We need a powered knee prosthesis for the gait lab, complete from the socket connection down to the foot. They study how above-knee amputees walk when the knee gets softer or stiffer, and nothing they can buy lets them change that on command. It runs on their loading rig, indoors and dry. We'd build two a year. Aim for about €15,000 a leg in parts and machining, with no money for tooling.

The knee should straighten fully and bend to at least 100°. It must swing at 360°/s or more, and lift the lower leg to level with a 0.5 kg shoe on. Around its rest position the stiffness should go from 4 N m/rad or less to 15 or more, in under 30 seconds and without tools. In stance it must hold 87 N m against bending, and with the leg straight it must take 1000 N on the toe. If the power drops or someone hits the stop button, it must not fold under load. Keep the whole leg to 2.3 kg.

On top it needs the usual male four-sided pyramid: 16 mm across the top, 10° flanks, on a 40 mm dome, for a receiver with four M8 set screws. Below the knee use standard 30 mm tube, because that's what their clamps and spares fit. Height from pyramid top to sole has to suit wearers from 480 to 520 mm. The rig supplies 48 V, a stop loop and CAN through a tether, so there's no battery to carry. Plan on 200 W for the knee drive.

# The design

**Two loads, far apart**

Lifting the leg to level takes about 4.9 N m: a 0.5 kg shoe 0.45 m below the knee gives 2.2, and I estimate 2.7 for the shank itself. Stance asks for 87 N m. The toe load is larger still, 1000 N x 103 mm = 103 N m, but it pushes the straight knee into extension, where a fixed stop can take it.

One drive could do everything. With a 1.22:1 stage after the gearhead, that means 87 / 1.22 = 71 N m at the gearhead. Such a planetary is of the 60 mm class and weighs over a kilogram, nearly half the mass budget. So the motor only swings the leg, and a lock holds stance.

**Holding 87 N m without the drive**

A friction brake on a 38 mm drum would need 87 / 0.019 = 4.6 kN of friction, or about 30 kN of clamping at a coefficient of 0.15. No small actuator gives that. A ratchet needs no clamping force.

The ratchet is fixed to the thigh terminal by a boss and an 8 mm dowel at radius 24. Its pawl bears in the knee housing, so the moment bypasses gears, spring and motor. At mean tooth radius 17.75 mm the load is 87 / 0.01775 = 4.9 kN. The flank contact is 4.6 x 1.9 mm, so 560 MPa, which calls for hardened 42CrMo4. The dowel sees 87 / 0.024 = 3.6 kN, or 72 MPa in shear.

Teeth at 15° give catches from 2° to 107° of flexion, and extension stays free. The pawl's pivot lies outside the tooth's path, so load draws the pawl in. A return spring engages it and a small solenoid pulls it out for swing, so loss of power locks the knee against bending. The price is a sink of up to 15° before a catch.

The ratchet sits beside the knee's far bearing, which therefore takes about 4.3 kN. That bearing is a flanged composite bush on a 12 mm journal, rated 10 kN at rest. The near side has a full-complement ball bearing.

**A cam whose stiffness follows preload**

Two opposed springs with a motor each would also vary stiffness, but they double the heaviest parts. I use one coil spring pressing three rollers into a cup-shaped cam. Torque twists the cam under the rollers, and they climb.

The track shape decides whether this works. On a straight flank, preload only sets the torque at which the knee gives way. On a parabola, torque is force x slope, and slope grows with twist, so preload sets the stiffness. Lift is 9.5 mm at 25°, which gives 0.1 N m/rad for each newton of preload.

The spring is 19 N/mm and 58 mm free. The upper seat moves 9 mm, which changes the preload from 29 to 200 N and the stiffness at rest from 2.8 to 20 N m/rad. Full twist passes 9.1 N m at the softest setting and 16.5 at the hardest. Beyond 25°, three claws meet three dogs in the cam, and the excess bypasses the rollers.

**Torque through a sliding cage**

The roller cage must slide 9.5 mm while passing torque to an 8 mm guide shaft. Stock ball splines of that bore carry only a few newton metres. I put the balls outside the cage instead: six 4 mm balls on a 26.2 mm circle, running in a cup fixed to the shaft's foot. Each takes 16.5 / (6 x 0.0131) = 210 N tangentially. Cage and cup are nitrided 31CrMoV9 with ground grooves.

**Fitting the drive into a shank**

Motor, gearhead and encoder are about 137 mm long, too long to lie across the knee. They stand along the shank beside the cam, 40 mm away. Spurs of 36 and 44 teeth join them under the base plate, and bought mitre gears turn the guide shaft's motion into the knee's.

The gearhead gives 8 N m, 12 at peak. After the 1.22:1 stage and losses, the knee gets about 9 and 14. At 410°/s the motor turns 410 / 6 x 44 / 36 x 89 = 7,430 rpm, inside the gearhead's 8,000. Each main spur has a ball bearing inside its teeth, running on a stub of the shank base, so tooth force stays off the overhung shafts.

**Moving the spring seat**

A 10 mm gear motor turns a 6 x 1 ball screw through small spurs. The spring pushes up to 380 N at 26.7 mm from the screw, a tilting moment of 10 N m that would ruin the nut. A long boss on an 8 mm rear rod, with bushes 29 mm apart, takes most of it as a couple of at most 350 N. A 6 mm front rod steadies the plate. The ball screw does not lock itself, so the motor holds the setting.

**Frame and lower leg**

Knee housing, base plate and shank base are milled from 7075. Two 3 mm 6061 side plates join them. Tongues on the blocks enter pockets in the plates and carry the load, and M3 screws only hold the plates on.

The main spurs turn in a gap 21.5 mm high between base plate and shank base. Left open at front and back, it would let a finger reach their mesh. Two guards of bent 1 mm aluminium sheet close it: a tray round the motor spur, and a sheet stepped out 4 mm behind the cam spur, which stands 3 mm out of the frame. Two M3 screws in the base plate's edge hold each, and no gap over 4 mm is left.

The 30 x 2 mm tube is 197 mm long at 500 mm overall height and is sawn to the wearer. The toe load bends it by 97 N m, or 84 MPa. A bought carbon blade foot bolts to an adapter bonded into the tube.

**Making two a year**

Without tooling money, castings and mouldings are out. Blocks are milled, shafts and cam turned, side plates and other sheet parts laser cut, with the plates' pockets milled afterwards, and ratchet and pawl wire-cut after hardening so that distortion does not reach their working faces. Motors, mitre gears, ball screw, bearings and foot are bought; the spring is wound to order.

**Wiring**

All electrics ride on the shank, so no lead crosses the knee. The controller board is on one side; the servo drive and tether socket are on a bent sheet on the other. An encoder reads the joint shaft, and knee angle less motor angle gives twist, hence torque. The stop loop cuts the drive's torque and the tuning motor.

**Assembly and service**

The drive builds upward from the base plate: input bearing and cam, motors, rods, cage, spring, support plate, ball screw. The spurs go on below. Housing and shank base follow, then the side plates tie the stack and the guards close off the spurs. Terminal, joint shaft, lock, foot and electronics come last. The controller board and the drive's sheet come off with four screws each, and the tube with one clamp screw.

**Check against the brief**

- Knee range: met, -5° to 115°.
- Swing speed: met on gearing, 410°/s. Acceleration with a shoe is to be tested.
- Lifting to level: met on estimate, 9 N m against 4.9.
- Stiffness: met with the pawl drawn, 2.8 to 20 N m/rad; 9 mm at 0.4 mm/s takes 23 s. The softest setting presses the spring 1.5 mm and 4 N m/rad allows 2.1, so its order must cap the free length at 58.6 mm. In stance the pawl blocks bending past the spring, so a wearer feels the setting mainly in swing: does that serve the lab's study? Its answer is still needed.
- 87 N m in flexion: met by calculation at the catches, after a sink of up to 15°; to be proved on the rig.
- 1000 N on the toe: to be tested. The knee first goes 5° past straight to reach its stop, which, with the load along the shank, sees at most 103 / 0.017 = 6.1 kN, under the far bush's 10 kN, and the near bearing's share is estimated at 1.3 kN of its 2.1.
- No folding without power: missed. The spring lays the pawl in and a slow knee sinks 15° at most, but a fast one may skip a tooth. Either can make a wearer fall: the return spring must seat the pawl before a tooth passes at the fastest fall, which may need a larger solenoid, and pawl, teeth and far bush must survive the blow of that catch, which can exceed 87 N m. Both are still to be worked out. Wearers must also walk in an overhead harness.
- Mass: missed. I estimate 2.6 kg with electronics but without a cover for the mitre gears. The milled blocks and steel spurs must lose what their loads allow, still to be worked out; can the lab accept what then remains above 2.3 kg, that cover included?
- Height, pyramid, tube: met. Tubes of 177 to 217 mm give 480 to 520 mm; the pyramid is 16 mm across the top, with 10° flanks on a 40 mm dome; the tube is 30 mm.
- 48 V and 200 W: met by the motor's rating. Stop loop and CAN: met, with two each of the tether socket's six pins.
- Cost: not costed. Parts and machining must be priced against the €15,000 before release. Bought drive parts, laser-cut plates and the absence of tooling serve it.

Weak spots I accept: the knee holds 87 N m but cannot drive it, so it won't lift a wearer up a stair. The pawl releases only once the leg is unloaded and has extended slightly. The driving mitre gear is overhung on the 8 mm shaft, and its mesh may move about 0.26 mm at peak torque, which needs testing; if the teeth then bear only at their ends, that shaft and its bearing must grow. The gears run greased and unsealed, which suits only a dry lab. The mitre gears can also crush a finger, so they must get a cover, which adds weight. At full flexion the terminal passes the driving one less than 1 mm away, which leaves no room for a plain sheet, so the cover's shape is still to be worked out.

**Open points**

The model that follows doesn't have these changes yet:

- Pawl spring, a lock that survives a sudden catch, and a cover for the mitre gears: all three hold up release, and no one wears the leg without the harness.
- Lighter blocks and spurs: these hold it up too, until the leg is down to 2.3 kg or the lab has accepted what remains above it.
- Spring order: a free length of at most 58.6 mm.

design.py (build123d, millimetres) builds the pieces and their assembly, and ends with product, the parts list, where each made piece names the folder of its shop programs. Its other words: bodies: what moves as one, the first standing still; joins: how the copies of a body hold; joints: a tree, each at 0 in the pose drawn; after: joints that move first; holds_by: the pair that keeps a setting, or hand, or load; stops: copies that meet at the end of a range; loops: pins that close a linkage; couples: gears, screws, belts and cables; followers: pushed along until they touch; springs: their two ends; cables: drawn only; order: each copy with the way it comes from, and how far; show: about six seconds of the product at work; stands: false if it is held, hung or bolted down; mounted: what a wall, door or bench holds; comes_out: pulls right out; along: threaded on before the wire is fixed; bends: pressed aside as the other moves; in_place: wound, tied or threaded where it sits; carries: the load of its use; yearly: how many are made in a year; spec: the ratings, loads, sizes and flows of such a product; drives: what moves each axis; tools: tool points with their payload; unit: two parts of one bought reducer or screw. Part 1 of 4:

FILE: design.py
"""Powered knee prosthesis with a variable stiffness cam drive, on a pylon and a blade foot."""

import math

from build123d import *


# Axes. Sizes are in the leg's own frame: x to the toes, y along the knee axis, heights from the knee axis.
KNEE_Z, FACING = 448, -90
EXTENSION, FLEXION = -5, 115
TWIST = 25  # of the guide shaft in the cam, each way
LEG_X = 6  # load line through pyramid and pylon
SPUR_MODULE, CAM_TEETH, MOTOR_TEETH = 1, 44, 36
FINE_MODULE, PINION_TEETH, SCREW_TEETH = 0.5, 18, 28
CAM_AT = (0, 3)
MOTOR_AT = (CAM_AT[0] + SPUR_MODULE * (CAM_TEETH + MOTOR_TEETH) / 2, CAM_AT[1])
SCREW_AT = (21, -13.5)
ROD_AT = (44, -22)
REAR_AT = (24, 20)  # the second guide rod stands behind the main motor
TUNER_WAY = 222  # from the ball screw to the tuning motor
LEAD_IN, END_CHAMFER = 0.3, 0.5  # chamfers of bores and seats, and of shaft ends
SLIP = 0.02  # play of a hub on its shaft
MILLED_PLAY = 0.08  # off a tongue or square that goes between two milled faces
GRIP, HARD_GRIP = 0.01, 0.02  # interference of a bearing's ring (N7 bore, m5 journal), and of a dowel or hub
EASE = 0.01  # off a ground shaft where a ring slides on (g5)
RUN = 0.03  # play of a journal in its bush or needles
PITCH = {2: 0.4, 2.5: 0.45, 3: 0.5, 4: 0.7, 5: 0.8, 6: 1}  # ISO 261 coarse
CLEAR = {2: 2.4, 3: 3.4, 5: 5.5, 6: 6.6}  # ISO 273 medium
SINK_M2, SINK_M3, SINK_M6 = 4.48, 6.72, 13.44  # ISO 10642

# Bearings: bore, outside, width, and the flange's diameter and width
KNEE_BEARING = (10, 22, 6, 25, 1.5)  # F6900
GUIDE_BEARING = (8, 19, 6, 22, 1.5)  # F698
PILOT_BEARING = (5, 13, 4, 15, 1)  # F695
INPUT_BEARING = (10, 26, 8)  # 7000
TAIL_BEARING = (12, 21, 5)  # 6801, in the underside of each main spur
HEAD_BEARING = (4, 13, 5)  # 724
FOOT_BUSH, FOOT_FLOAT = (4, 8, 4), 0.5  # the ball screw hangs from its head and floats in this bush
THRUST_BEARING, THRUST_WASHER_T = (8, 21, 4), 1  # AXK0821 between two AS0821

# Wrapped composite bushes, ISO 3547: bore, outside, length, and the flange's diameter and width
FAR_BUSH = (12, 14, 7, 20, 1)  # beside the knee's stops, whose force it takes
SLIDE_BUSH = (8, 10, 8)  # two on the rear rod
PINION_BUSH = (3, 4.5, 3)  # in the underside of the tuning pinion
BUSH_LEAD = (0.6, 0.2)  # length and depth of their lead-in

# Keys, DIN 6885: form A in the terminal, form B in the gears
KEY_W, KEY_SEAT, KEY_HUB = 3, 1.8, 1.4
KEY_L, SPUR_KEY_L, LONG_KEY_L = 14, 10, 28

# Frame
FRAME_BACK, FRAME_FRONT, FRAME_HALF = -20, 30, 28
FRAME_MID = (FRAME_BACK + FRAME_FRONT) / 2
FRAME_PITCH, FRAME_TAP, FRAME_HOLE = 20, 5.3, 3.2  # ISO 273 fine
FRAME_SCREWS_X = [FRAME_MID + k * FRAME_PITCH for k in (-1, 0, 1)]
SIDE_T = 3.04
SIDE_OUT = FRAME_HALF + SIDE_T
TONGUE_L, TONGUE_W, TONGUE_H = 45, 5, 1.5  # let into the side plates: they keep the three blocks in line and carry the load
TONGUE_OUT = FRAME_HALF + TONGUE_H
TONGUE_RELIEF, CHEEK_GAP = 0.2, 0.3  # a side plate bears on the blocks' sides and the tongues' flanks only: its pockets are deeper, and its top edge clears the cheek
POCKET_DEPTH = TONGUE_H + TONGUE_RELIEF

# Knee housing
CHEEK_TOP, CHEEK_R, CHEEK_IN, CHEEK_OUT = 18.5, 15, 24, 31
FLOOR_TOP, FLOOR_BOTTOM, FLOOR_FILLET = -25.5, -35.5, 3.05
ARM_R, ARM_ROOT = 8, 34  # round the guide rod; where the arm leaves the floor's side
MOTOR_ROOM = math.dist(MOTOR_AT, ROD_AT) - ARM_R
RECESS_D, RECESS_TOP, RECESS_R = 28, -33, 2.3
GUIDE_BEARING_TOP = RECESS_TOP + GUIDE_BEARING[2]
FLANGE_ROOM_D, FLANGE_PLAY, SCREW_VENT_D = 26, 0.4, 8
POST_X, POST_Y, POST_BLEND, EDGE_R = (17, 27.5), -6.5, 6.5, 1  # the extension stop, as wide as the terminal's lug
RIDGE_X, RIDGE_LAND_Y, RIDGE_RELIEF = -13.5, 9, 0.3  # the flexion stop: the terminal's back lands flat on its far end, towards the bush
PAD_L, PAD_T, PAD_PROUD, PAD_ROOM, PAD_Y = 12, 3, 0.5, 0.8, 1.5  # a bumper in a slot of each stop gives until the metal meets
EXTENSION_PAD, FLEXION_PAD = (19.5, 2.5), (-25, 3)  # place along the stop's face, and width

# Thigh terminal
BLOCK_W, BLOCK_R, BLOCK_BOTTOM, BLOCK_TOP = 40, 4, 20.5, 32.5
BLOCK_BACK, BLOCK_FRONT = LEG_X - BLOCK_W / 2, LEG_X + BLOCK_W / 2
LUG_R, LUG_NEAR, LUG_SLOPE, LUG_FILLET, LUG_BLEND, LUG_BOSS_D = 8, -6.5, 60, 3.3, 0.8, 14
LAND_X = 16  # from here the lug's underside rises, so that it lands flat on the extension stop
SCOOP_R, SCOOP_TILT, SCOOP_TOP = 17, 8, 24  # clears the main motor
SOCKET_DEPTH, SOCKET_R, SEAT_RELIEF = 7.5, 3.3, (32, 0.3)  # the pyramid bears on its rim only

# Pyramid: standard four-sided male adapter for a receiver with four M8 set screws
DOME_D, DOME_RIM, DOME_TOP, DOME_BALL = 40, 3, 8, 32
PYRAMID_H, PYRAMID_W, PYRAMID_TAPER, PYRAMID_FLANK, PYRAMID_FILLET = 19.5, 16, 10, 11.2, 2.3
PYRAMID_CORNERS, NECK_D, NECK_R = 21, 15.5, 2
SQUARE_W, SQUARE_L, SQUARE_R = 22, 7, 3.5  # a square spigot sets the flanks true to the knee axis and takes the twist
BOLT_D, BOLT_L, BOLT_TAP = 6, 40, 14.5

# Mitre gears and joint shaft
MITRE_MODULE, MITRE_TEETH, MITRE_D, MITRE_BACKLASH = 1.5, 20, 31, 0.12
MITRE_FRONT, MITRE_BACK, MITRE_HUB_D, MITRE_MOUNT, MITRE_SCREW = 11.5, 17.5, 22, 26, 21.5  # from the apex
SHAFT_D, CENTRE_D = 10, 2.5
SHAFT_HEAD_D, SHAFT_HEAD_L, END_PLAY = 18, 2, 0.05  # the head takes the mitre gear's thrust to the far bush
SHAFT_HEAD = CHEEK_OUT + FAR_BUSH[4] + END_PLAY
DIMPLE_D, DIMPLE_DEPTH = 4.1, 0.6  # for the set screw that takes the mitre gear's thrust
HUB_FAR, SEAT_IN = CHEEK_IN - 1, CHEEK_OUT - KNEE_BEARING[2]
SPACER_D, SPACER_L, SPACER_BORE = 13, SEAT_IN + CAM_AT[1] - MITRE_MOUNT, 10.1
HUB_NEAR = CAM_AT[1] - MITRE_FRONT
MITRE_KEY_Y = CAM_AT[1] - (MITRE_FRONT + MITRE_MOUNT) / 2
LUG_KEY_Y = (HUB_NEAR + HUB_FAR) / 2
MAGNET_D, MAGNET_L, MAGNET_HOLE, MAGNET_SEAT = 6, 2.5, 6.1, 0.5  # stands clear of the steel
SHIM = (8, 14, 1)  # DIN 988

# Stance lock: a ratchet on the terminal's far side and a pawl in the housing hold the knee against flexion, past the drive
LOCK_PITCH, LOCK_FIRST, LOCK_TEETH, LOCK_OPEN = 15, 2, 9, 10  # knee angles of the catches; the pawl's swing
RATCHET_R, RATCHET_ROOT, TOOTH_LAND, TOOTH_FILLET = 19, 16.5, 1.5, 0.3
RATCHET_T, RATCHET_STEP, RATCHET_RECESS_D, RATCHET_SEAT_D = 3.6, 1, 20, 2 * LUG_R  # the toothed half is thicker
RATCHET_HUB_R, RATCHET_END_R, RATCHET_BLEND = 12, 7, 2
RATCHET_WAY, RATCHET_ARM, RATCHET_SCREW, RATCHET_TAP, RATCHET_DOWEL = 45, 24, 14, 7.5, (8, 20)  # a dowel at the arm's end takes the torque
PAWL_AT, HEEL_D, HEEL_BLEND, PAWL_BACK, PAWL_TIP_R, PAWL_PLAY = (POST_X[0], -20.5), 8, 0.6, 2.5, 0.4, 0.15  # the pawl's round heel bears in the extension stop's post
PAWL_ROOM, PAWL_NECK, PAWL_ROOM_R = (-2, 11.5, -15.5), (-24.3, -18.1), 2.5  # its window in the far cheek: back, front and top; the neck's bottom and top
TEETH_ROOM, TEETH_FLOOR = (16, 10, 0.1), -15  # past the post: middle of its end, width, step from the cheek
LEVER_PIN, LEVER_ARM, LEVER_RISE = (1, 12), 6.5, 2.5  # from the heel through the plunger's eye
KEEPER_T, KEEPER_BOTTOM, KEEPER_STEPS, KEEPER_SLOT, KEEPER_R = SIDE_T, -25, [(-19, -17), (9, -13)], 8.6, 1.5  # a plate carries the solenoid and shuts the pawl in
KEEPER_SCREWS, KEEPER_TAP = [(-6, -21), (-15, -21)], 8.5

# Base plate
BASE_TOP, BASE_T, BASE_FRONT, BASE_R = -123.5, 6, 60.5, 10
BASE_BOTTOM = BASE_TOP - BASE_T
BOSS_D, BOSS_H, BOSS_BORE, FOOT_BORE = 30, 3.5, 22, 6
INPUT_SEAT = BASE_TOP + BOSS_H

# Input shaft and cam
CAM_D, CAM_WALL, CAM_BOTTOM, CAM_H, CAM_FLOOR, CAM_FILLET = 42, 4, -112.5, 24, 3, 0.4
TRACKS, TRACK_SPAN, TRACK_WAY = 3, 29, -90
MIDWAY = 180 / TRACKS  # between two tracks
CAM_LIFT = 9.5  # at full twist; the flanks are curved all the way, hollower than a straight one
FLANGE_T, INPUT_NECK_D, INPUT_FILLET, INPUT_STEP = 4, 18, 1.5, (14, 0.5)
SPIGOT_D, SPIGOT_H, PILOT_ROOM_D, PILOT_SEAT = 17, 2, 15.2, 3.5
CAM_PCD, CAM_SCREW_SPLAY, DOWEL_D, DOWEL_L, DOWEL_HOLE = 25, 25, 3, 6, 3.1  # the dowel stands between two tracks
CAM_SCREW_WAYS = [360 * k / TRACKS + side * CAM_SCREW_SPLAY for k in range(TRACKS) for side in (-1, 1)]  # from the first track

# Twist stop: three claws under the spline nut play between three dogs in the cam, so that no overload reaches rollers or balls
STOP_R = 14.3  # middle of the claws, and of the gaps between the dogs
DOG_H, DOG_IN, DOG_END_R, DOG_TIP_R, GAP_HALF = 2, 13.7, 2.5, 0.5, 42
CLAW_END_R, CLAW_ROOT_R, CLAW_HUB_R = 2.3, 1.7, 12.3
CLAW_HALF = GAP_HALF - TWIST + math.degrees((DOG_END_R - CLAW_END_R) / STOP_R)

# Roller cage, spline and spring
CAGE_D, CAGE_TOP, ROLLER_Z = 26, -82.5, -98
SPLINE_GAP, SPLINE_FLOOR, SPLINE_BORE, SPLINE_D = 0.3, 3, 26.4, 2 * (STOP_R + CLAW_END_R)  # the spline nut is a cup on the guide shaft's foot; the cage rolls in it
SPLINE_BOTTOM, SPLINE_H = CAM_BOTTOM + CAM_FLOOR + SPLINE_GAP, CAM_H - CAM_FLOOR - SPLINE_GAP
SPLINE_HUB, SPLINE_SQUARE, SPLINE_SQUARE_R = (14.6, 2.8), 8.5, 0.7
WINDOW_W, WINDOW_SILL, WINDOW_R = 16, -103.5, 3.05  # in the cup, for the rollers' pins
BALL_D, BALL_PCD, BALL_Z, BALL_SPLAY, GROOVE_D = 4, 26.2, -97.3, 11, 4.2  # one ball a groove, at a height where cage and cup shut it in at every lift
GROOVE_WAYS = [MIDWAY + 360 * k / TRACKS + side * BALL_SPLAY for k in range(TRACKS) for side in (-1, 1)]
GROOVE_SHIFT = (GROOVE_D - BALL_D - SLIP) / 2  # each groove's axis lies beyond the balls', which so bear on its flanks
GROOVE_FLOOR = BALL_Z - BALL_D / 2  # in the cup
GROOVE_ROOF = GROOVE_FLOOR + BALL_D + SPLINE_GAP  # in the cage; the two ends gather the balls whenever the twist passes zero
CAGE_BOTTOM = SPLINE_BOTTOM + SPLINE_FLOOR + SPLINE_GAP
CAGE_H, CAGE_HOLE, PIN_BOSS, PIN_BOSS_R = CAGE_TOP - CAGE_BOTTOM, 12, 8, 2.5  # a square boss behind each roller carries its pin
ROLLER_D, ROLLER_EDGE, ROLLER_W = 11, 0.3, CAM_WALL - 2 * END_PLAY
ROLLER_IN, TRACK_R = CAM_D / 2 - CAM_WALL, ROLLER_D / 2 + 0.015
PIN_D, PIN_HEAD, PIN_CROWN, PIN_SOCKET = 5, (9, 0.4), (4.5, 0.8), (2, 2)
NEEDLES, NEEDLE_D, NEEDLE_L, ROLLER_WASHER = 18, 1, 3.8, (5, 10, 1)  # a full row between pin and roller; DIN 988
ROLLER_BORE, PIN_SEAT = PIN_D - EASE + 2 * NEEDLE_D + RUN, ROLLER_IN - ROLLER_WASHER[2]
PIN_JOURNAL, PIN_L, PIN_CHIP_ROOM = 6.5, 10.6, 0.5  # the journal runs on into the boss and takes the bending
PIN_THREAD, PIN_PITCH, PIN_RELIEF = 4, 0.5, (3.3, 1.3)
PIN_FLOOR = CAM_D / 2 - PIN_JOURNAL
GUIDE_D, GUIDE_FLAT, RUN_OUT = 8, 3, 0.8
GUIDE_COLLAR, GUIDE_STEP_D = (11, 1), 7.5  # over the spline nut, and on the pilot bearing
SPRING_D, SPRING_PITCH, WIRE_W, WIRE_H = 20, 4.2, 4, 2.2
OPEN_COILS, DEEP_COILS, SPRING_FREE = 6, 6, 58  # the coils inside the cage are wound closer
SPRING_SEAT, SPRING_RECESS_D, THRUST_RECESS_D = 22, 20.6, 21.2  # the spring stands on the cage's floor

# Spring support plate, ball screw and guide rods
SUPPORT_TOP, SUPPORT_T, SUPPORT_R, SUPPORT_HOLE = -48, 6, 14, 9
SUPPORT_BOTTOM = SUPPORT_TOP - SUPPORT_T
SUPPORT_KNEE = (23.5, -25.5)  # corner of the near edge
SLIDE_UP, SLIDE_DOWN, WEB_WAY = 6, 31, 197  # a long boss on the rear rod takes the spring's tilting moment off the ball nut; its web runs round the motor
SLIDE_R = math.dist(MOTOR_AT, REAR_AT) - MOTOR_ROOM
SPRING_L = SUPPORT_BOTTOM - CAGE_TOP + SPRING_SEAT
PRELOAD = (-3, 6)
SCREW_D, SCREW_LEAD, SCREW_FLAT = 6, 1, 1.6
NUT_D, NUT_L, NUT_FLANGE_D, NUT_FLANGE_T, NUT_FLATS, NUT_PCD, NUT_HOLES, NUT_WAY = 12, 15, 24, 3.5, 16, 18, (30, 150, 210, 330), -36
BUSH_D, BUSH_L, BUSH_SPAN, BUSH_GROOVE, BUSH_ROOT = 12, 19, 13.5, 1.1, 11.5  # the sizes of an LM6UU
CLIP_T = 1
BUSH_CLIP = (BUSH_ROOT, CLIP_T, 3.3, 1.8, 1.7, 3.4, 3.3)  # DIN 471: groove, thickness, lug, back, hole, lug's width, gap
BUSH_BOSS_H = BUSH_SPAN - 2 * BUSH_GROOVE
STOP_CLIP, STOP_GROOVE_W = (7.6, 0.8, 3.2, 1.5, 1.2, 2.4, 1.8), 0.9  # DIN 471, on the rear rod; ends the preload stroke
STOP_CLIP_TOP = SUPPORT_TOP - SLIDE_DOWN + PRELOAD[0]
ROD_D, ROD_PIN_D, ROD_PIN_L, ROD_TAP, ROD_SEAT = 6, 3, 8, 7.5, 1
REAR_D, REAR_PIN_HOLE = SLIDE_BUSH[0], 9
REAR_RUN_D = REAR_D - GRIP - RUN  # above the stop clip, for bushes that close as they are pressed in
ROD_FLOAT = 0.3  # under the housing, whose height the side plates set

# Motors
MOTOR_D, GEARHEAD_L, MOTOR_L = 32, 63, 63.5
SEAM_Z, SEAM_W = 2, 0.2  # between the gearhead's face plate and its ring gear
CAP_D, CAP_L, ENCODER_D, ENCODER_L, ENCODER_FOOT = 30, 3, 10, 8, (13.5, 0.5)
MOTOR_PILOT, MOTOR_REGISTER, MOTOR_PCD, MOTOR_TAP, MOTOR_HOLE = (19, 1), 1.5, 26, 6, 12
MOTOR_TOP = BASE_TOP + GEARHEAD_L + MOTOR_L
TUNER_D, TUNER_GEARHEAD_L, TUNER_MOTOR_L, TUNER_ENCODER_L, TUNER_NOTCH = 10, 20.5, 22.5, 7.5, (1.5, 1, 2)
TUNER_NOSE, TUNER_SHAFT_D, TUNER_FLAT = (6, 0.5, 3), 2, 0.8  # M6 x 0.5
FLEX_L, FLEX_W, FLEX_T, FLEX_PLUG = 23, 5, 0.6, (3, 6, 4)

# Spur gears
SPUR_TOP, SPUR_HUB_L, SPUR_FACE, SPUR_SCREW, SPUR_BACKLASH = -132.5, 10, 6, 5, 0.08
SPUR_BOTTOM = SPUR_TOP - SPUR_HUB_L - SPUR_FACE
CAM_HUB_D, MOTOR_HUB_D, HUB_FILLET = 28, 25, 0.8
TAIL_RELIEF, STUB_SHOULDER_D, STUB_L, STUB_GAP = (18, 0.5), 14.5, 4.8, 0.3  # each tail bearing runs on a stub of the shank base
INPUT_END = SPUR_BOTTOM + TAIL_BEARING[2] + TAIL_RELIEF[1]  # of input shaft and gearhead's shaft
SPUR_KEY_Z = INPUT_END + SPUR_KEY_L / 2
CAM_SPUR_BORE = SHAFT_D - EASE - HARD_GRIP  # pressed on, it holds 32 N m without its key
CAM_SPUR_WAY = -14.5 * 360 / CAM_TEETH
FINE_TOP, FINE_HUB_L, FINE_FACE, FINE_SCREW, FINE_BACKLASH = -130, 6, 2, 2.5, 0.05
FINE_BOTTOM = FINE_TOP - FINE_HUB_L - FINE_FACE
PINION_HUB_D, PINION_NECK, SCREW_HUB_D = 7.5, (4, 2.5), 10
TUNER_END = FINE_BOTTOM + PINION_BUSH[2] + 0.5  # of the tuning gearhead's shaft
SCREW_GEAR_WAY = TUNER_WAY + 7.5 * 360 / SCREW_TEETH

# Shank base and pylon: standard 30 mm prosthetic tube
SHANK_TOP, SHANK_T = -151, 10
SHANK_BOTTOM = SHANK_TOP - SHANK_T
LIP_R, LIP_T, LIP_BLEND, PILLAR_D = 8, 4, 8, 6  # carry the stubs under motor spur and tuning pinion
COLLAR_D, COLLAR_L, COLLAR_FILLET, BAND_D, BAND_H = 34, 52, 6.5, 36, 9
EAR_W, EAR_OUT, EAR_SCREW, EAR_FILLET, EAR_SPOT, CLAMP_D = 16, 24.5, 20, 1.7, 9.2, 5
SLIT_W, SLIT_HOLE, SLIT_TOP = 2, 4, 16.5
PYLON_D, PYLON_WALL, PYLON_PLAY = 30, 2, 0.05
PYLON_IN = 60  # the tube is sawn to the wearer, for 480 to 520 over all, and stands on the floor of the clamp's bore
LENGTH_SET, WITNESS_D = 20, 2  # it may be drawn out so far to find that length; a hole in it then comes out of the clamp
FRAME_ROWS = [(FLOOR_TOP + FLOOR_BOTTOM) / 2, BASE_TOP - BASE_T / 2, SHANK_TOP - SHANK_T / 2]

# Spur guards: bent sheets before and behind the main spurs, with heights from the base plate's underside
GUARD_T, GUARD_PLAY, GUARD_SCREW_Y = 1, 0.3, 14
GUARD_FRONT, GUARD_FLOOR, GUARD_SLOT = BASE_FRONT + GUARD_T, SHANK_TOP + GUARD_PLAY - BASE_BOTTOM, 15.5  # the floor slides in between motor spur and lip, round the stub
GUARD_STEP, GUARD_DOWN = 4, 25.5  # the rear one clears the cam spur, which stands out of the frame

# Foot
SOLE, FOOT_H = -KNEE_Z, 98
PYLON_L = SHANK_BOTTOM - COLLAR_L + PYLON_IN - SOLE - FOOT_H
ADAPTER_D, ADAPTER_H, ADAPTER_BACK = 40, 40, 16
HOLLOW_R, HOLLOW_AT = 40, (32, -50)  # under the adapter
PLUG_L, PLUG_BORE, PLUG_CHAMFER, GLUE_GAP = 30, 20, 1, 0.1  # bonded into the pylon
FOOT_BOLTS, FOOT_TAP = (-9, -25), 11
KEEL_T, KEEL_W, TOE_W, TOE_X, TOE_ROUND = 7, 45, 54, 103, 10
ANKLE_Z, ANKLE_R, KEEL_SLOPE, ROCKER_R = 56, 26, 27, 120
HEEL_T, HEEL_ARCH, HEEL_ROUND = 5, ((-56, 0), (-4, 11), (52, 3)), 3

# Electrics
BOARD_W, BOARD_H, BOARD_T, BOARD_R = 48, 81, 1.6, 2
BOARD_Z = (FRAME_ROWS[0] + FRAME_ROWS[1]) / 2
BOARD_HOLES, BOARD_HOLE_D = (40, 73), 3.2
STANDOFF_L, STANDOFF_D = 8, 4.2
DECK = FRAME_HALF + STANDOFF_L  # where board and carrier lie
PLUG_Z = 2.5  # wires over the board
SUPPLY_AT, STOP_AT, POLE_PITCH = (5, -36), (-5, -36), 3.5  # terminal blocks; places on the board from its middle
KNEE_PLUG_AT, LINK_PLUG_AT, TUNER_PLUG_AT, COUNT_PLUG_AT = (-17, 22), (-17, 2), (17, -7), (17, 5)
PLUG_DEPTH, TERMINAL_DEPTH = 6, 4
CARRIER_T, CARRIER_FRONT, CARRIER_R, TAB_R = 2.28, 63, 2, 6
CARRIER_ROWS = (-44.5, -146)  # its standoffs
SPARE_HOLES = [(56, -114), (56, -153)]
TAB_W, TAB_L, TAB_BEND_R, INLET_OUT, INLET_HOLE = 44, 32, 2.5, 17, 20.2  # carries the tether's socket
DRIVE_X, DRIVE, DRIVE_BASE_T, DRIVE_HOLES, DRIVE_LEDGE = 12, (60, 58, 16), 5, (46, 46), 11
TERMINAL, TERMINAL_POLES, TERMINAL_X = (5.08, 9, 10), 3, 15  # pitch, depth, height
SOCKET, SOCKETS_X = (12, 6, 7), (1, 15)
BRAKE_SOCKET_W, BRAKE_SOCKET_X = 6, 26
TIE_W, TIE_T, TIE_SPAN, TIE_HOLE, TIE_HEAD = 2.5, 1, 6, 4, (5, 4.7, 3.6)  # cable ties through the carrier
MOTOR_TIE, SIGNAL_TIE, FEED_TIE = (27, -33.5), (-15.5, -33.5), (-15.5, -130)
MOTOR_BUNDLE, SMALL_BUNDLE = 5.5, 3.1  # heights under the ties
SENSOR_D, SENSOR_L, SENSOR_FLANGE_D, SENSOR_EARS, SENSOR_WAY, SENSOR_EAR_T, SENSOR_ROOM = 24, 10, 32, 36, 45, 2, (21, 6.5)  # knee encoder

# Solenoid of the stance lock
PULL_SOLENOID_FRAME = 20  # frame length
PULL_SOLENOID_W = 12  # frame width
PULL_SOLENOID_H = 11  # frame height
PULL_SOLENOID_T = 1  # thickness of the frame's steel
PULL_SOLENOID_AXIS = 6.3  # plunger axis above the base
PULL_SOLENOID_PLUNGER = 4  # plunger diameter
PULL_SOLENOID_PIN = 1.5  # push pin diameter
PULL_SOLENOID_STROKE = 4  # stroke
PULL_SOLENOID_SPRING = 2.8  # length of the pressed spring
PULL_SOLENOID_WIRE = 0.3  # spring wire
PULL_SOLENOID_EYE = 5  # plunger stands out beyond the spring's clip
PULL_SOLENOID_EYE_D = 1.5  # cross hole in the plunger's end
PULL_SOLENOID_SCREW = 2  # thread of the two holes in the base
PULL_SOLENOID_HOLES = 10  # between the two holes, along x
PLUNGER_EYE = PULL_SOLENOID_SPRING + PULL_SOLENOID_EYE / 2 + 0.3  # from the frame, with the plunger drawn in

# Tether socket GX20-6
CIRCULAR_GX_RING = 5  # pins on the circle, round one in the middle
CIRCULAR_GX_PC = 11  # pins' circle
CIRCULAR_GX_PIND = 1.5  # pin diameter
CIRCULAR_GX_THREAD = 20  # thread, pitch 1 mm
CIRCULAR_GX_FRONT = 13  # from the panel's back to the front end
CIRCULAR_GX_FLANGE = 24  # flange diameter
CIRCULAR_GX_FT = 2.5  # flange thickness
CIRCULAR_GX_REAR = 20  # diameter behind the flange
CIRCULAR_GX_BACK = 8.5  # from the panel's back to the insert's end
CIRCULAR_GX_CUP = 5  # length of the solder cups
CIRCULAR_GX_L = 26.5  # length overall
CIRCULAR_GX_INSIDE = 17  # bore for the plug
CIRCULAR_GX_NUT = 23  # nut across flats
CIRCULAR_GX_NUTT = 2  # nut thickness

LOW = (Align.CENTER, Align.CENTER, Align.MIN)
HIGH = (Align.CENTER, Align.CENTER, Align.MAX)


def sin(angle):
    return math.sin(math.radians(angle))


def cos(angle):
    return math.cos(math.radians(angle))


def polar(radius, angle, centre=(0, 0)):
    return centre[0] + radius * cos(angle), centre[1] + radius * sin(angle)


def way(a, b):
    return math.degrees(math.atan2(b[1] - a[1], b[0] - a[0]))


def touch(point, centre, radius, side):
    """Angle at which a line from the point touches the circle."""
    return way(centre, point) + side * math.degrees(math.acos(radius / math.dist(point, centre)))


def arc(centre, radius, start, end):
    ThreePointArc(*[polar(radius, a, centre) for a in (start, (start + end) / 2, end)])


TUNER_AT = polar(FINE_MODULE * (PINION_TEETH + SCREW_TEETH) / 2, TUNER_WAY, SCREW_AT)
NUT_SCREWS = [polar(NUT_PCD / 2, NUT_WAY + a, SCREW_AT) for a in NUT_HOLES]
MOTOR_SCREWS = [polar(MOTOR_PCD / 2, 45 + 90 * k, MOTOR_AT) for k in range(4)]
STANDOFFS = [(FRAME_MID + i * BOARD_HOLES[0] / 2, BOARD_Z + k * BOARD_HOLES[1] / 2) for i in (-1, 1) for k in (-1, 1)]
CARRIER_STANDOFFS = [(FRAME_MID + i * BOARD_HOLES[0] / 2, z) for i in (-1, 1) for z in CARRIER_ROWS]
TIES = [(MOTOR_TIE, 0), (SIGNAL_TIE, 90), (FEED_TIE, 90)]
TIE_HOLES = [polar(side * (TIE_SPAN + TIE_T) / 2, turn, place) for place, turn in TIES for side in (-1, 1)]
DRIVE_SCREWS = [(DRIVE_X + i * DRIVE_HOLES[0] / 2, BOARD_Z + k * DRIVE_HOLES[1] / 2) for i in (-1, 1) for k in (-1, 1)]
SENSOR_SCREWS = [polar(side * SENSOR_EARS / 2, SENSOR_WAY) for side in (-1, 1)]
RATCHET_PIN_AT, RATCHET_SCREW_AT = polar(RATCHET_ARM, RATCHET_WAY), polar(RATCHET_SCREW, RATCHET_WAY)
RATCHET_IN, RATCHET_OUT = BLOCK_W / 2 - RATCHET_STEP, BLOCK_W / 2 + RATCHET_T
PAWL_OUT, PAWL_DEPTH, PLUNGER_Y = CHEEK_OUT - PAWL_PLAY, CHEEK_OUT - RATCHET_IN + PAWL_PLAY, CHEEK_OUT + KEEPER_T + PULL_SOLENOID_AXIS
LEVER = Location((0, 0, PAWL_OUT - PLUNGER_Y), -LOCK_OPEN / 2) * Pos(LEVER_ARM, LEVER_RISE) * Rot(0, 90, 0)  # the eye, from the pawl's origin; the pin lies level at half its swing
LOCK_STROKE = 2 * LEVER_ARM * sin(LOCK_OPEN / 2)
EYE_AT = (PAWL_AT[0] + LEVER.position.X, PAWL_AT[1] + LEVER.position.Y)
SOLENOID_AT = (EYE_AT[0], EYE_AT[1] + LOCK_STROKE + PLUNGER_EYE + PULL_SOLENOID_FRAME / 2)
SOLENOID_SCREWS = [(SOLENOID_AT[0], SOLENOID_AT[1] + side * PULL_SOLENOID_HOLES / 2) for side in (-1, 1)]
POST_TOP = LAND_X * sin(EXTENSION) - LUG_R * cos(EXTENSION)
EXTENSION_LAND = Pos(EXTENSION_PAD[0], PAD_Y, POST_TOP)  # the stops' faces, over the middle of their bumpers
FLEXION_LAND = Rot(0, 90 - FLEXION, 0) * Pos(FLEXION_PAD[0], PAD_Y, BLOCK_BACK)


def half_section(*points):
    """Radius and height of each corner of a turned shape."""
    with BuildSketch(Plane.XZ) as section:
        with BuildLine():
            Polyline(*points, close=True)
        make_face()
    return section.sketch


def core_depth(d, depth):
    return round(depth + 1.5 * PITCH[d] + 0.2, 1)


def tapped_hole(d, depth):
    """A blind thread with the tap drill's hole below it."""
    Cylinder(d / 2, depth, align=HIGH, mode=Mode.SUBTRACT)
    Cylinder((d - PITCH[d]) / 2, core_depth(d, depth), align=HIGH, mode=Mode.SUBTRACT)


def seat(d, depth, lead=LEAD_IN):
    """A bore with its lead-in."""
    Cylinder(d / 2, depth, align=HIGH, mode=Mode.SUBTRACT)
    Cone(d / 2 - lead, d / 2 + lead, 2 * lead, align=HIGH, mode=Mode.SUBTRACT)


def from_below(x, y, z):
    return Location((x, y, z), (180, 0, 0))


def from_side(x, y, z):
    """On a face that looks away from the mid-plane."""
    return Location((x, y, z), (-90 if y > 0 else 90, 0, 0))


def tongue_outline(play=0):
    with BuildSketch() as tongue:
        SlotOverall(TONGUE_L - play, TONGUE_W - play)
    return tongue.sketch


def frame_joint(x, z):
    """A tongue with three tapped holes on each side of a block."""
    for side in (-1, 1):
        extrude(from_side(x, side * FRAME_HALF, z) * tongue_outline(MILLED_PLAY), amount=TONGUE_H)
        with Locations(*[from_side(x + k * FRAME_PITCH, side * TONGUE_OUT, z) for k in (-1, 0, 1)]):
            tapped_hole(3, FRAME_TAP)


def radial(radius, angle, z):
    """z points away from the axis."""
    return Rot(0, 0, angle) * Pos(radius, 0, z) * Rot(0, 90, 0)


def rims(part, radius):
    return [e for e in part.edges().filter_by(GeomType.CIRCLE) if abs(e.radius - radius) < 1e-4]


def rim(part, radius, z):
    return [e for e in rims(part, radius) if abs(e.arc_center.Z - z) < 1e-4]


def flank(module, teeth, backlash):
    """Radius and half angle of an involute tooth, 20 degrees, at its foot, middle and tip."""
    pitch = module * teeth / 2
    base = pitch * cos(20)
    involute = lambda r: math.degrees(math.sqrt((r / base) ** 2 - 1) - math.acos(base / r))
    foot, tip = max(base, pitch - module), pitch + module
    half = math.degrees((math.pi * module - backlash) / 4 / pitch) + involute(pitch)
    return [(r, half - involute(r)) for r in (foot, pitch, tip)]


def spur_outline(module, teeth, backlash):
    foot, middle, tip = flank(module, teeth, 2 * backlash)
    root, step = module * (teeth / 2 - 1.25), 360 / teeth
    with BuildSketch() as wheel:
        with BuildLine():
            for a in (k * step for k in range(teeth)):
                for side in (-1, 1):
                    Line(polar(root, a + side * foot[1]), polar(foot[0], a + side * foot[1]))
                    ThreePointArc(*[polar(r, a + side * half) for r, half in (foot, middle, tip)])
                arc((0, 0), tip[0], a - tip[1], a + tip[1])
                arc((0, 0), root, a + foot[1], a + step - foot[1])
        make_face()
    return wheel.sketch


def keyway_outline(bore):
    with BuildSketch() as keyway:
        Rectangle(bore / 2 + KEY_HUB, KEY_W, align=(Align.MIN, Align.CENTER))
    return keyway.sketch


# Thigh side


DOME_LAND = math.sqrt(DOME_BALL**2 - (DOME_TOP - DOME_RIM + math.sqrt(DOME_BALL**2 - DOME_D**2 / 4)) ** 2)


def square_outline(width, corner):
    with BuildSketch() as square:
        RectangleRounded(width, width, corner)
    return square.sketch


def make_pyramid():
    with BuildPart() as pyramid:
        with BuildSketch(Plane.XZ) as section:
            with BuildLine():
                Polyline((DOME_LAND, DOME_TOP), (NECK_D / 2, DOME_TOP), (PYRAMID_CORNERS / 2, PYRAMID_H), (0, PYRAMID_H), (0, 0), (DOME_D / 2, 0), (DOME_D / 2, DOME_RIM))
                RadiusArc((DOME_D / 2, DOME_RIM), (DOME_LAND, DOME_TOP), -DOME_BALL)
            make_face()
            fillet(section.vertices().sort_by_distance((NECK_D / 2, DOME_TOP, 0))[0], NECK_R)
        revolve(axis=Axis.Z)
        extrude(square_outline(SQUARE_W - MILLED_PLAY, SQUARE_R), amount=-SQUARE_L)
        chamfer(pyramid.edges().group_by(Axis.Z)[0], LEAD_IN)
        with Locations((0, 0, PYRAMID_H)):
            CounterSinkHole(CLEAR[BOLT_D] / 2, SINK_M6 / 2, counter_sink_angle=90)
        for k in range(4):  # the four flanks
            with BuildSketch(Plane.XZ.rotated((0, 0, 90 * k))):
                with Locations(Location((PYRAMID_W / 2, PYRAMID_H), -PYRAMID_TAPER) * Pos(0, -PYRAMID_FLANK)):
                    RectangleRounded(DOME_D, DOME_D, PYRAMID_FILLET, align=(Align.MIN, Align.MIN))
            extrude(amount=DOME_D, both=True, mode=Mode.SUBTRACT)
    return pyramid.part


LUG_FOOT = polar(LUG_R, 90 + LUG_SLOPE)
LUG_ROOT = (LUG_FOOT[0] + (BLOCK_BOTTOM - LUG_FOOT[1]) * cos(LUG_SLOPE) / sin(LUG_SLOPE), BLOCK_BOTTOM)
LUG_TOE = (BLOCK_FRONT, -LUG_R - (BLOCK_FRONT - LAND_X) * sin(EXTENSION) / cos(EXTENSION))
SCOOP = Location((BLOCK_FRONT, MOTOR_AT[1], SCOOP_TOP), (0, SCOOP_TILT, 0)) * Pos(SCOOP_R, 0, 0)


def make_thigh_terminal():
    with BuildPart() as terminal:
        with BuildSketch(Plane.XY.offset(BLOCK_BOTTOM)):
            with Locations((LEG_X, 0)):
                RectangleRounded(BLOCK_W, BLOCK_W, BLOCK_R)
        extrude(amount=BLOCK_TOP - BLOCK_BOTTOM)
        with BuildSketch(Plane.XZ.offset(-BLOCK_W / 2)) as lug:
            with BuildLine():
                Polyline((0, -LUG_R), (LAND_X, -LUG_R), LUG_TOE, (BLOCK_FRONT, BLOCK_BOTTOM), (BLOCK_FRONT - BLOCK_R, BLOCK_BOTTOM), (BLOCK_FRONT - BLOCK_R, BLOCK_TOP),
                         (BLOCK_BACK + BLOCK_R, BLOCK_TOP), (BLOCK_BACK + BLOCK_R, BLOCK_BOTTOM), LUG_ROOT, LUG_FOOT)
                arc((0, 0), LUG_R, 90 + LUG_SLOPE, 270)
            make_face()
            fillet(lug.vertices().sort_by_distance((*LUG_ROOT, 0))[0], LUG_FILLET)
        extrude(amount=BLOCK_W / 2 - LUG_NEAR + LUG_BLEND)
        with BuildSketch(Plane.YZ):  # the lug's near face, blended into the block
            with Locations((LUG_NEAR, BLOCK_BOTTOM)):
                RectangleRounded(BLOCK_W, BLOCK_W, LUG_BLEND, align=(Align.MAX, Align.MAX))
        extrude(amount=BLOCK_W, both=True, mode=Mode.SUBTRACT)
        with BuildSketch(Plane.XZ.offset(-HUB_FAR)):  # bosses against the shaft's shoulder and the mitre gear
            Circle(LUG_BOSS_D / 2)
        extrude(amount=HUB_FAR - HUB_NEAR)
        with Locations(from_side(0, BLOCK_W / 2, 0)):  # seat, dowel and screw of the stance ratchet
            Cylinder((RATCHET_SEAT_D - RUN) / 2, HUB_FAR - BLOCK_W / 2, align=LOW)
        chamfer(terminal.edges().group_by(Axis.Y)[-1], LEAD_IN)
        with Locations(from_side(RATCHET_PIN_AT[0], BLOCK_W / 2, RATCHET_PIN_AT[1])):  # reamed, with the drill's hole beyond
            seat(RATCHET_DOWEL[0] - HARD_GRIP, RATCHET_DOWEL[1] - RATCHET_T)
            Cylinder(RATCHET_DOWEL[0] / 2 - 0.1, RATCHET_DOWEL[1] - RATCHET_T + 1, align=HIGH, mode=Mode.SUBTRACT)
        with Locations(from_side(RATCHET_SCREW_AT[0], BLOCK_W / 2, RATCHET_SCREW_AT[1])):
            tapped_hole(3, RATCHET_TAP)
        with Locations(from_side(0, HUB_FAR, 0), from_side(0, HUB_NEAR, 0)):
            seat(SHAFT_D + SLIP, HUB_FAR - HUB_NEAR)
        extrude(Plane.XZ * keyway_outline(SHAFT_D), amount=BLOCK_W, both=True, mode=Mode.SUBTRACT)
        with Locations(SCOOP):
            Cylinder(SCOOP_R, 2 * BLOCK_W, mode=Mode.SUBTRACT)
        with Locations((LEG_X, 0, BLOCK_TOP)):
            Cylinder(SEAT_RELIEF[0] / 2, SEAT_RELIEF[1], align=HIGH, mode=Mode.SUBTRACT)
        extrude(Pos(LEG_X, 0, BLOCK_TOP) * square_outline(SQUARE_W, SOCKET_R), amount=-SOCKET_DEPTH, mode=Mode.SUBTRACT)
        chamfer(terminal.faces().filter_by(Plane.XY).sort_by(Axis.Z)[-2].inner_wires()[0].edges(), LEAD_IN)
        with Locations((LEG_X, 0, BLOCK_TOP - SOCKET_DEPTH)):
            tapped_hole(BOLT_D, BOLT_TAP)
    return terminal.part


def ratchet_tooth(k):
    """Foot of the ramp, then both ends of the tip's land; tooth 0 is the one that the pawl lies on when the leg is straight."""
    foot = 270 - LOCK_FIRST - k * LOCK_PITCH
    return [polar(RATCHET_ROOT, foot), polar(RATCHET_R, foot + LOCK_PITCH - TOOTH_LAND), polar(RATCHET_R, foot + LOCK_PITCH)]


def ratchet_outline():
    flank_way = math.degrees(math.acos((RATCHET_HUB_R - RATCHET_END_R) / RATCHET_ARM))
    ahead, behind = [[polar(RATCHET_HUB_R, a), polar(RATCHET_END_R, a, RATCHET_PIN_AT)] for a in (RATCHET_WAY - flank_way, RATCHET_WAY + flank_way)]
    with BuildSketch() as plan:
        with BuildLine():
            Polyline((0, 0), *[p for k in reversed(range(LOCK_TEETH)) for p in ratchet_tooth(k)], close=True)
        make_face()
        fillet([plan.vertices().sort_by_distance(ratchet_tooth(k)[0])[0] for k in range(LOCK_TEETH)], TOOTH_FILLET)
        Circle(RATCHET_HUB_R)
        fillet([v for v in plan.vertices() if abs(math.hypot(v.X, v.Y) - RATCHET_HUB_R) < 1e-4 and v.X + v.Y < 0], RATCHET_BLEND)
        Polygon(*ahead, *reversed(behind), align=None)
        with Locations(RATCHET_PIN_AT):
            Circle(RATCHET_END_R)
    return plan.sketch


def make_stance_ratchet():
    """Flat, with x and y as the leg's x and z, and the outer face at z = 0."""
    with BuildPart() as ratchet:
        extrude(ratchet_outline(), amount=RATCHET_T + RATCHET_STEP)
        with Locations(Location((0, 0, RATCHET_T), LUG_SLOPE / 2)):  # recess for the lug
            Cylinder(RATCHET_RECESS_D / 2, RATCHET_STEP, align=LOW, mode=Mode.SUBTRACT)
            Box(BLOCK_W, BLOCK_W, RATCHET_STEP, align=(Align.MIN, Align.CENTER, Align.MIN), mode=Mode.SUBTRACT)
        Hole(RATCHET_SEAT_D / 2)
        with Locations(RATCHET_PIN_AT):
            Hole((RATCHET_DOWEL[0] + MILLED_PLAY) / 2)
        with Locations(from_below(*RATCHET_SCREW_AT, 0)):
            CounterSinkHole(CLEAR[3] / 2, SINK_M3 / 2, counter_sink_angle=90)
    return ratchet.part


def make_joint_shaft():
    """Along z, which is the leg's y."""
    near, eased, far, end = (SHAFT_D + GRIP) / 2, (SHAFT_D - EASE) / 2, (FAR_BUSH[0] - RUN) / 2, SHAFT_HEAD + SHAFT_HEAD_L
    with BuildPart() as shaft:
        revolve(half_section((0, -CHEEK_OUT), (near, -CHEEK_OUT), (near, -SEAT_IN), (eased, -SEAT_IN), (eased, HUB_FAR), (far, HUB_FAR), (far, SHAFT_HEAD),
                             (SHAFT_HEAD_D / 2, SHAFT_HEAD), (SHAFT_HEAD_D / 2, end), (0, end)), Axis.Z)
        chamfer(rim(shaft, near, -CHEEK_OUT) + rim(shaft, SHAFT_HEAD_D / 2, end), END_CHAMFER)
        chamfer(rim(shaft, far, HUB_FAR), LEAD_IN)
        with Locations((0, 0, end)):
            Cylinder(MAGNET_HOLE / 2, MAGNET_SEAT, align=HIGH, mode=Mode.SUBTRACT)
        with Locations(radial(SHAFT_D / 2 - DIMPLE_DEPTH, 180, CAM_AT[1] - MITRE_SCREW)):
            Cylinder(DIMPLE_D / 2, SHAFT_D, align=LOW, mode=Mode.SUBTRACT)
        with Locations(from_below(0, 0, -CHEEK_OUT)):
            Cone(0, CENTRE_D / 2, CENTRE_D / 2 / math.tan(math.radians(30)), align=HIGH, mode=Mode.SUBTRACT)
        with BuildSketch(Plane.YZ.offset(SHAFT_D / 2 - KEY_SEAT)):  # keyway for the terminal
            with Locations((0, LUG_KEY_Y)):
                SlotOverall(LONG_KEY_L, KEY_W, rotation=90)
        extrude(amount=KEY_W, mode=Mode.SUBTRACT)
        with BuildSketch(Plane.XZ.offset(KEY_SEAT - SHAFT_D / 2)):  # open keyway for the mitre gear
            with Locations((0, -CHEEK_OUT)):
                SlotCenterToCenter(2 * (CHEEK_OUT + MITRE_KEY_Y) + KEY_L, KEY_W, rotation=90)
        extrude(amount=-KEY_W, mode=Mode.SUBTRACT)
    return shaft.part


def make_knee_spacer():
    with BuildPart() as spacer:
        Cylinder(SPACER_D / 2, SPACER_L, align=LOW)
        Hole(SPACER_BORE / 2)
    return spacer.part

def mitre_wheel(phase):
    """Straight teeth that run to the apex at the origin; the wheel lies below it."""
    pitch = MITRE_MODULE * MITRE_TEETH / 2
    cone = pitch / sin(45)
    points = flank(MITRE_MODULE, MITRE_TEETH / cos(45), 2 * MITRE_BACKLASH)
    root = cone - 1.2 * MITRE_MODULE

    def spot(radius, angle):
        """From the developed back cone onto the plane of the wheel's back."""
        rise = (radius - cone) * sin(45)
        return polar((pitch + rise) / (pitch - rise) * MITRE_MOUNT, angle / cos(45))

    tip_slope = (pitch + MITRE_MODULE * sin(45)) / (pitch - MITRE_MODULE * sin(45))
    toe = MITRE_FRONT * (1 + math.hypot(*spot(root, 0)) / MITRE_MOUNT)
    with BuildPart() as wheel:
        revolve(half_section((0, -MITRE_FRONT), (toe - MITRE_FRONT, -MITRE_FRONT), (toe * tip_slope / (1 + tip_slope), -toe / (1 + tip_slope)),
                             (MITRE_D / 2, -MITRE_D / 2 / tip_slope), (MITRE_D / 2, MITRE_D / 2 - 2 * pitch), (2 * pitch - MITRE_BACK, -MITRE_BACK),
                             (MITRE_HUB_D / 2, -MITRE_BACK), (MITRE_HUB_D / 2, -MITRE_MOUNT + 0.5), (MITRE_HUB_D / 2 - 0.5, -MITRE_MOUNT), (0, -MITRE_MOUNT)), Axis.Z)
        half_gap = 180 / MITRE_TEETH * cos(45)
        with BuildPart(mode=Mode.PRIVATE) as gap:
            for depth in (MITRE_BACK, 0.8 * MITRE_FRONT):
                with BuildSketch(Plane.XY.offset(-depth)):
                    with BuildLine():
                        left, right = [[spot(r, side * (half_gap - half)) for r, half in points] for side in (1, -1)]
                        ThreePointArc(*left)
                        ThreePointArc(*right)
                        Polyline(left[0], spot(root + 0.02, half_gap - points[0][1]), spot(root + 0.02, points[0][1] - half_gap), right[0])
                        Polyline(left[2], spot(cone + 2 * MITRE_MODULE, 0), right[2])
                    make_face()
                    scale(by=depth / MITRE_MOUNT, about=(0, 0, 0))
            loft(ruled=True)
        with PolarLocations(0, MITRE_TEETH, phase):
            add(gap.part, mode=Mode.SUBTRACT)
    return wheel.part


def make_driven_mitre():
    with BuildPart() as gear:
        add(mitre_wheel(0))
        Hole((SHAFT_D + SLIP) / 2)
        extrude(keyway_outline(SHAFT_D), amount=-MITRE_MOUNT, mode=Mode.SUBTRACT)
        with Locations(radial(0, 90, -MITRE_SCREW)):
            Cylinder(2, MITRE_HUB_D, align=LOW, mode=Mode.SUBTRACT)
    return gear.part


def make_driving_mitre():
    with BuildPart() as gear:
        add(mitre_wheel(180 / MITRE_TEETH))
        with BuildSketch():  # D bore
            Circle((GUIDE_D + SLIP) / 2)
            split(bisect_by=Plane.YZ.offset(GUIDE_FLAT + SLIP), keep=Keep.BOTTOM)
        extrude(amount=-MITRE_MOUNT, mode=Mode.SUBTRACT)
        with Locations(radial(0, 0, -MITRE_SCREW)):
            Cylinder(2, MITRE_HUB_D, align=LOW, mode=Mode.SUBTRACT)
    return gear.part


# Frame


def pad_outline(width, room=0):
    with BuildSketch() as pad:
        SlotOverall(PAD_L + room, width + room, rotation=90)
    return pad.sketch


def pawl_window(wider=0):
    back, front, top = PAWL_ROOM
    with BuildSketch() as window:
        with Locations((back, FLOOR_TOP)):
            RectangleRounded(front - back, top - FLOOR_TOP, PAWL_ROOM_R, align=(Align.MIN, Align.MIN))
        with Locations((0, PAWL_NECK[0])):
            Rectangle(PAWL_AT[0], PAWL_NECK[1] - PAWL_NECK[0], align=(Align.MIN, Align.MIN))
        with Locations(PAWL_AT):
            Circle(HEEL_D / 2)
        if wider:
            offset(amount=wider)
    return window.sketch


def teeth_room():
    end, width, step = TEETH_ROOM
    with BuildSketch() as room:
        with Locations((end / 2, CHEEK_IN - step - width / 2)):
            SlotCenterToCenter(end, width)
    return room.sketch


def make_knee_housing():
    near = (ARM_ROOT, -FRAME_HALF)
    arm_start, arm_end = touch(near, ROD_AT, ARM_R, 1), way(ROD_AT, MOTOR_AT)
    room_end = math.degrees(math.acos((FRAME_FRONT - MOTOR_AT[0]) / MOTOR_ROOM))
    with BuildPart() as housing:
        with BuildSketch(Plane.XY.offset(FLOOR_BOTTOM)):  # floor, with the arm for the front guide rod
            with BuildLine():
                Polyline(polar(MOTOR_ROOM, room_end, MOTOR_AT), (FRAME_FRONT, FRAME_HALF), (FRAME_BACK, FRAME_HALF), (FRAME_BACK, -FRAME_HALF), near, polar(ARM_R, arm_start, ROD_AT))
                arc(ROD_AT, ARM_R, arm_start, arm_end)
                arc(MOTOR_AT, MOTOR_ROOM, arm_end + 180, room_end)
            make_face()
        extrude(amount=POST_TOP - FLOOR_BOTTOM)
        with BuildSketch(Plane.XZ.offset(CHEEK_IN), Plane.XZ.offset(-CHEEK_OUT)) as cheek:
            with Locations((FRAME_BACK, FLOOR_TOP)):
                Rectangle(FRAME_FRONT - FRAME_BACK, CHEEK_TOP - FLOOR_TOP, align=(Align.MIN, Align.MIN))
            fillet(cheek.vertices().group_by(Axis.Y)[-1], CHEEK_R)
        extrude(amount=CHEEK_OUT - CHEEK_IN)
        with BuildPart(mode=Mode.SUBTRACT) as slot:  # between the cheeks, round the two stops, and over the arm
            far = 2 * BASE_FRONT
            with BuildSketch(Plane.XY.offset(FLOOR_TOP)) as plan:
                with BuildLine():
                    Polyline((-far, -CHEEK_IN), (FRAME_FRONT, -CHEEK_IN), (FRAME_FRONT, -far), (far, -far), (far, CHEEK_IN), (POST_X[1], CHEEK_IN), (POST_X[1], POST_Y),
                             (POST_X[0], POST_Y), (POST_X[0], CHEEK_IN), (RIDGE_X, CHEEK_IN), (RIDGE_X, POST_Y), (-far, POST_Y), close=True)
                make_face()
                fillet([v for v in plan.vertices() if v.X in (*POST_X, RIDGE_X) and v.Y == CHEEK_IN], POST_BLEND)
                fillet([v for v in plan.vertices() if v.X in (*POST_X, RIDGE_X, FRAME_FRONT) and v.Y in (POST_Y, -CHEEK_IN)], EDGE_R)
            extrude(amount=CHEEK_TOP - FLOOR_TOP)
            fillet(slot.edges().group_by(Axis.Z)[0], FLOOR_FILLET)
        for y, relief in ((CHEEK_IN, 0), (RIDGE_LAND_Y, RIDGE_RELIEF)):  # the flexion stop's face
            with Locations(FLEXION_LAND * Pos(0, y - PAD_Y, -relief)):
                Box(2 * CHEEK_R, y - POST_Y + 2 * FLOOR_FILLET, CHEEK_R, align=(Align.CENTER, Align.MAX, Align.MIN), mode=Mode.SUBTRACT)
        for land, (_, width) in ((EXTENSION_LAND, EXTENSION_PAD), (FLEXION_LAND, FLEXION_PAD)):
            extrude(land * pad_outline(width, PAD_ROOM), amount=PAD_PROUD - PAD_T, mode=Mode.SUBTRACT)
        _, outside, _, flange_d, flange_t = KNEE_BEARING
        with Locations(from_side(0, -CHEEK_OUT, 0)):
            Cylinder((flange_d + FLANGE_PLAY) / 2, flange_t, align=HIGH, mode=Mode.SUBTRACT)
            Cylinder((outside - GRIP) / 2, CHEEK_OUT - CHEEK_IN, align=HIGH, mode=Mode.SUBTRACT)
            Cone(outside / 2 - LEAD_IN, outside / 2 + LEAD_IN + flange_t, 2 * LEAD_IN + flange_t, align=HIGH, mode=Mode.SUBTRACT)  # leads in both ring and flange
        with Locations(from_side(0, CHEEK_OUT, 0)):  # the chamfer clears the bend of the bush's flange
            seat(FAR_BUSH[1] - GRIP, CHEEK_OUT - CHEEK_IN, FAR_BUSH[4])
        with Locations((*CAM_AT, GUIDE_BEARING_TOP - GUIDE_BEARING[4])):
            Cylinder(FLANGE_ROOM_D / 2, FLOOR_TOP - FLOOR_BOTTOM, align=LOW, mode=Mode.SUBTRACT)
            seat(GUIDE_BEARING[1] - GRIP, FLOOR_TOP - FLOOR_BOTTOM)
        with Locations(from_below(*CAM_AT, FLOOR_BOTTOM)):
            Cylinder(RECESS_D / 2, RECESS_TOP - FLOOR_BOTTOM, align=HIGH, mode=Mode.SUBTRACT)
        fillet(rim(housing, RECESS_D / 2, RECESS_TOP), RECESS_R)
        with Locations(from_below(*SCREW_AT, FLOOR_BOTTOM)):
            seat(HEAD_BEARING[1] - GRIP, RECESS_TOP + HEAD_BEARING[2] - FLOOR_BOTTOM)
            Cylinder(SCREW_VENT_D / 2, FLOOR_TOP - FLOOR_BOTTOM, align=HIGH, mode=Mode.SUBTRACT)
        with Locations(from_below(*ROD_AT, FLOOR_BOTTOM)):
            seat(ROD_PIN_D + SLIP, FLOOR_TOP - FLOOR_BOTTOM)
        with Locations(from_below(*REAR_AT, FLOOR_BOTTOM)):  # reamed, with the drill's hole beyond
            seat(ROD_PIN_D + SLIP, REAR_PIN_HOLE)
            Cylinder(ROD_PIN_D / 2 - 0.1, REAR_PIN_HOLE + 1, align=HIGH, mode=Mode.SUBTRACT)
        frame_joint(FRAME_MID, FRAME_ROWS[0])
        with Locations(*[from_side(x, CHEEK_OUT, z) for x, z in SENSOR_SCREWS]):
            Cylinder(1.5, CHEEK_OUT - CHEEK_IN, align=HIGH, mode=Mode.SUBTRACT)
        extrude(Plane.XZ.offset(-CHEEK_OUT) * pawl_window(), amount=PAWL_DEPTH, mode=Mode.SUBTRACT)
        extrude(Plane.XZ.offset(-CHEEK_OUT) * pawl_window(END_CHAMFER), amount=2 * END_CHAMFER, taper=45, mode=Mode.SUBTRACT)  # its lead-in
        extrude(teeth_room(), amount=TEETH_FLOOR, mode=Mode.SUBTRACT)
        with Locations(*[from_side(x, CHEEK_OUT, z) for x, z in KEEPER_SCREWS]):
            tapped_hole(3, KEEPER_TAP)
        with Locations(from_side(SOLENOID_AT[0], CHEEK_OUT, SOLENOID_AT[1])):
            seat(DOWEL_D - HARD_GRIP, CHEEK_OUT - CHEEK_IN)
    return housing.part


def pawl_outline():
    """About the heel's axis. The tip lies on a tooth's ramp; the heel stands outside the tooth's path, so that the load draws the pawl in."""
    foot, crest = [(x - PAWL_AT[0], z - PAWL_AT[1]) for x, z in ratchet_tooth(0)[:2]]
    ramp = way(foot, crest)
    tip = polar((-PAWL_AT[0] - foot[0]) / cos(ramp), ramp, foot)
    with BuildSketch() as plan:
        with BuildLine():
            Polyline(tip, (tip[0], 0), (crest[0], -PAWL_BACK), (0, -PAWL_BACK), (0, crest[1]), crest, close=True)
        make_face()
        fillet(plan.vertices().sort_by_distance(tip)[0], PAWL_TIP_R)
        fillet(plan.vertices().sort_by_distance(crest)[0], EDGE_R)
        heel = Circle((HEEL_D - MILLED_PLAY) / 2)
        fillet([v for v in plan.vertices() if abs(math.hypot(v.X, v.Y) - heel.radius) < 1e-4 and v.X < 0], HEEL_BLEND)
    return plan.sketch


def make_stance_pawl():
    """As the ratchet, with the origin on the heel's axis; the heel runs on out of the cheek and carries the lever pin."""
    with BuildPart() as pawl:
        extrude(pawl_outline(), amount=PAWL_OUT - RATCHET_IN)
        Cylinder((HEEL_D - MILLED_PLAY) / 2, PLUNGER_Y + PULL_SOLENOID_PLUNGER / 2 - PAWL_OUT, align=HIGH)
        with Locations((-PAWL_BACK, 0)):
            Box(HEEL_D, HEEL_D, 2 * HEEL_D, align=(Align.MAX, Align.CENTER, Align.MAX), mode=Mode.SUBTRACT)
        with Locations(LEVER):
            Cylinder((LEVER_PIN[0] + END_PLAY) / 2, 2 * LEVER_PIN[1], mode=Mode.SUBTRACT)
    return pawl.part


def make_pawl_keeper():
    """Flat, with x and y as the leg's x and z, and the outer face at z = 0."""
    front = SOLENOID_AT[0] + PULL_SOLENOID_W / 2
    with BuildPart() as keeper:
        with BuildSketch() as plan:
            with Locations((front, KEEPER_BOTTOM)):
                for back, top in (*KEEPER_STEPS, (front - PULL_SOLENOID_W, SOLENOID_AT[1] + PULL_SOLENOID_FRAME / 2)):
                    Rectangle(front - back, top - KEEPER_BOTTOM, align=(Align.MAX, Align.MIN))
            SlotCenterPoint((PAWL_AT[0], KEEPER_BOTTOM), PAWL_AT, KEEPER_SLOT, mode=Mode.SUBTRACT)
            fillet([v for v in plan.vertices() if abs(v.Y - PAWL_AT[1]) > 1e-4], KEEPER_R)
        extrude(amount=KEEPER_T)
        with Locations(*KEEPER_SCREWS):
            Hole(CLEAR[3] / 2)
        with Locations(*[(*p, KEEPER_T) for p in SOLENOID_SCREWS]):
            CounterSinkHole(CLEAR[2] / 2, SINK_M2 / 2, counter_sink_angle=90)
        with Locations((*SOLENOID_AT, KEEPER_T)):
            seat(DOWEL_HOLE, KEEPER_T)
    return keeper.part


def bumper(width):
    with BuildPart() as pad:
        extrude(pad_outline(width), amount=PAD_T)
    return pad.part


def make_stop_pad():
    return bumper(FLEXION_PAD[1])


def make_extension_pad():
    return bumper(EXTENSION_PAD[1])


def guard_screws(z):
    """Two on the base plate's front, then two on its back; z points outward."""
    return [Pos(0, side * GUARD_SCREW_Y, 0) * radial(reach, angle, z) for reach, angle in ((BASE_FRONT, 0), (-FRAME_BACK, 180)) for side in (-1, 1)]
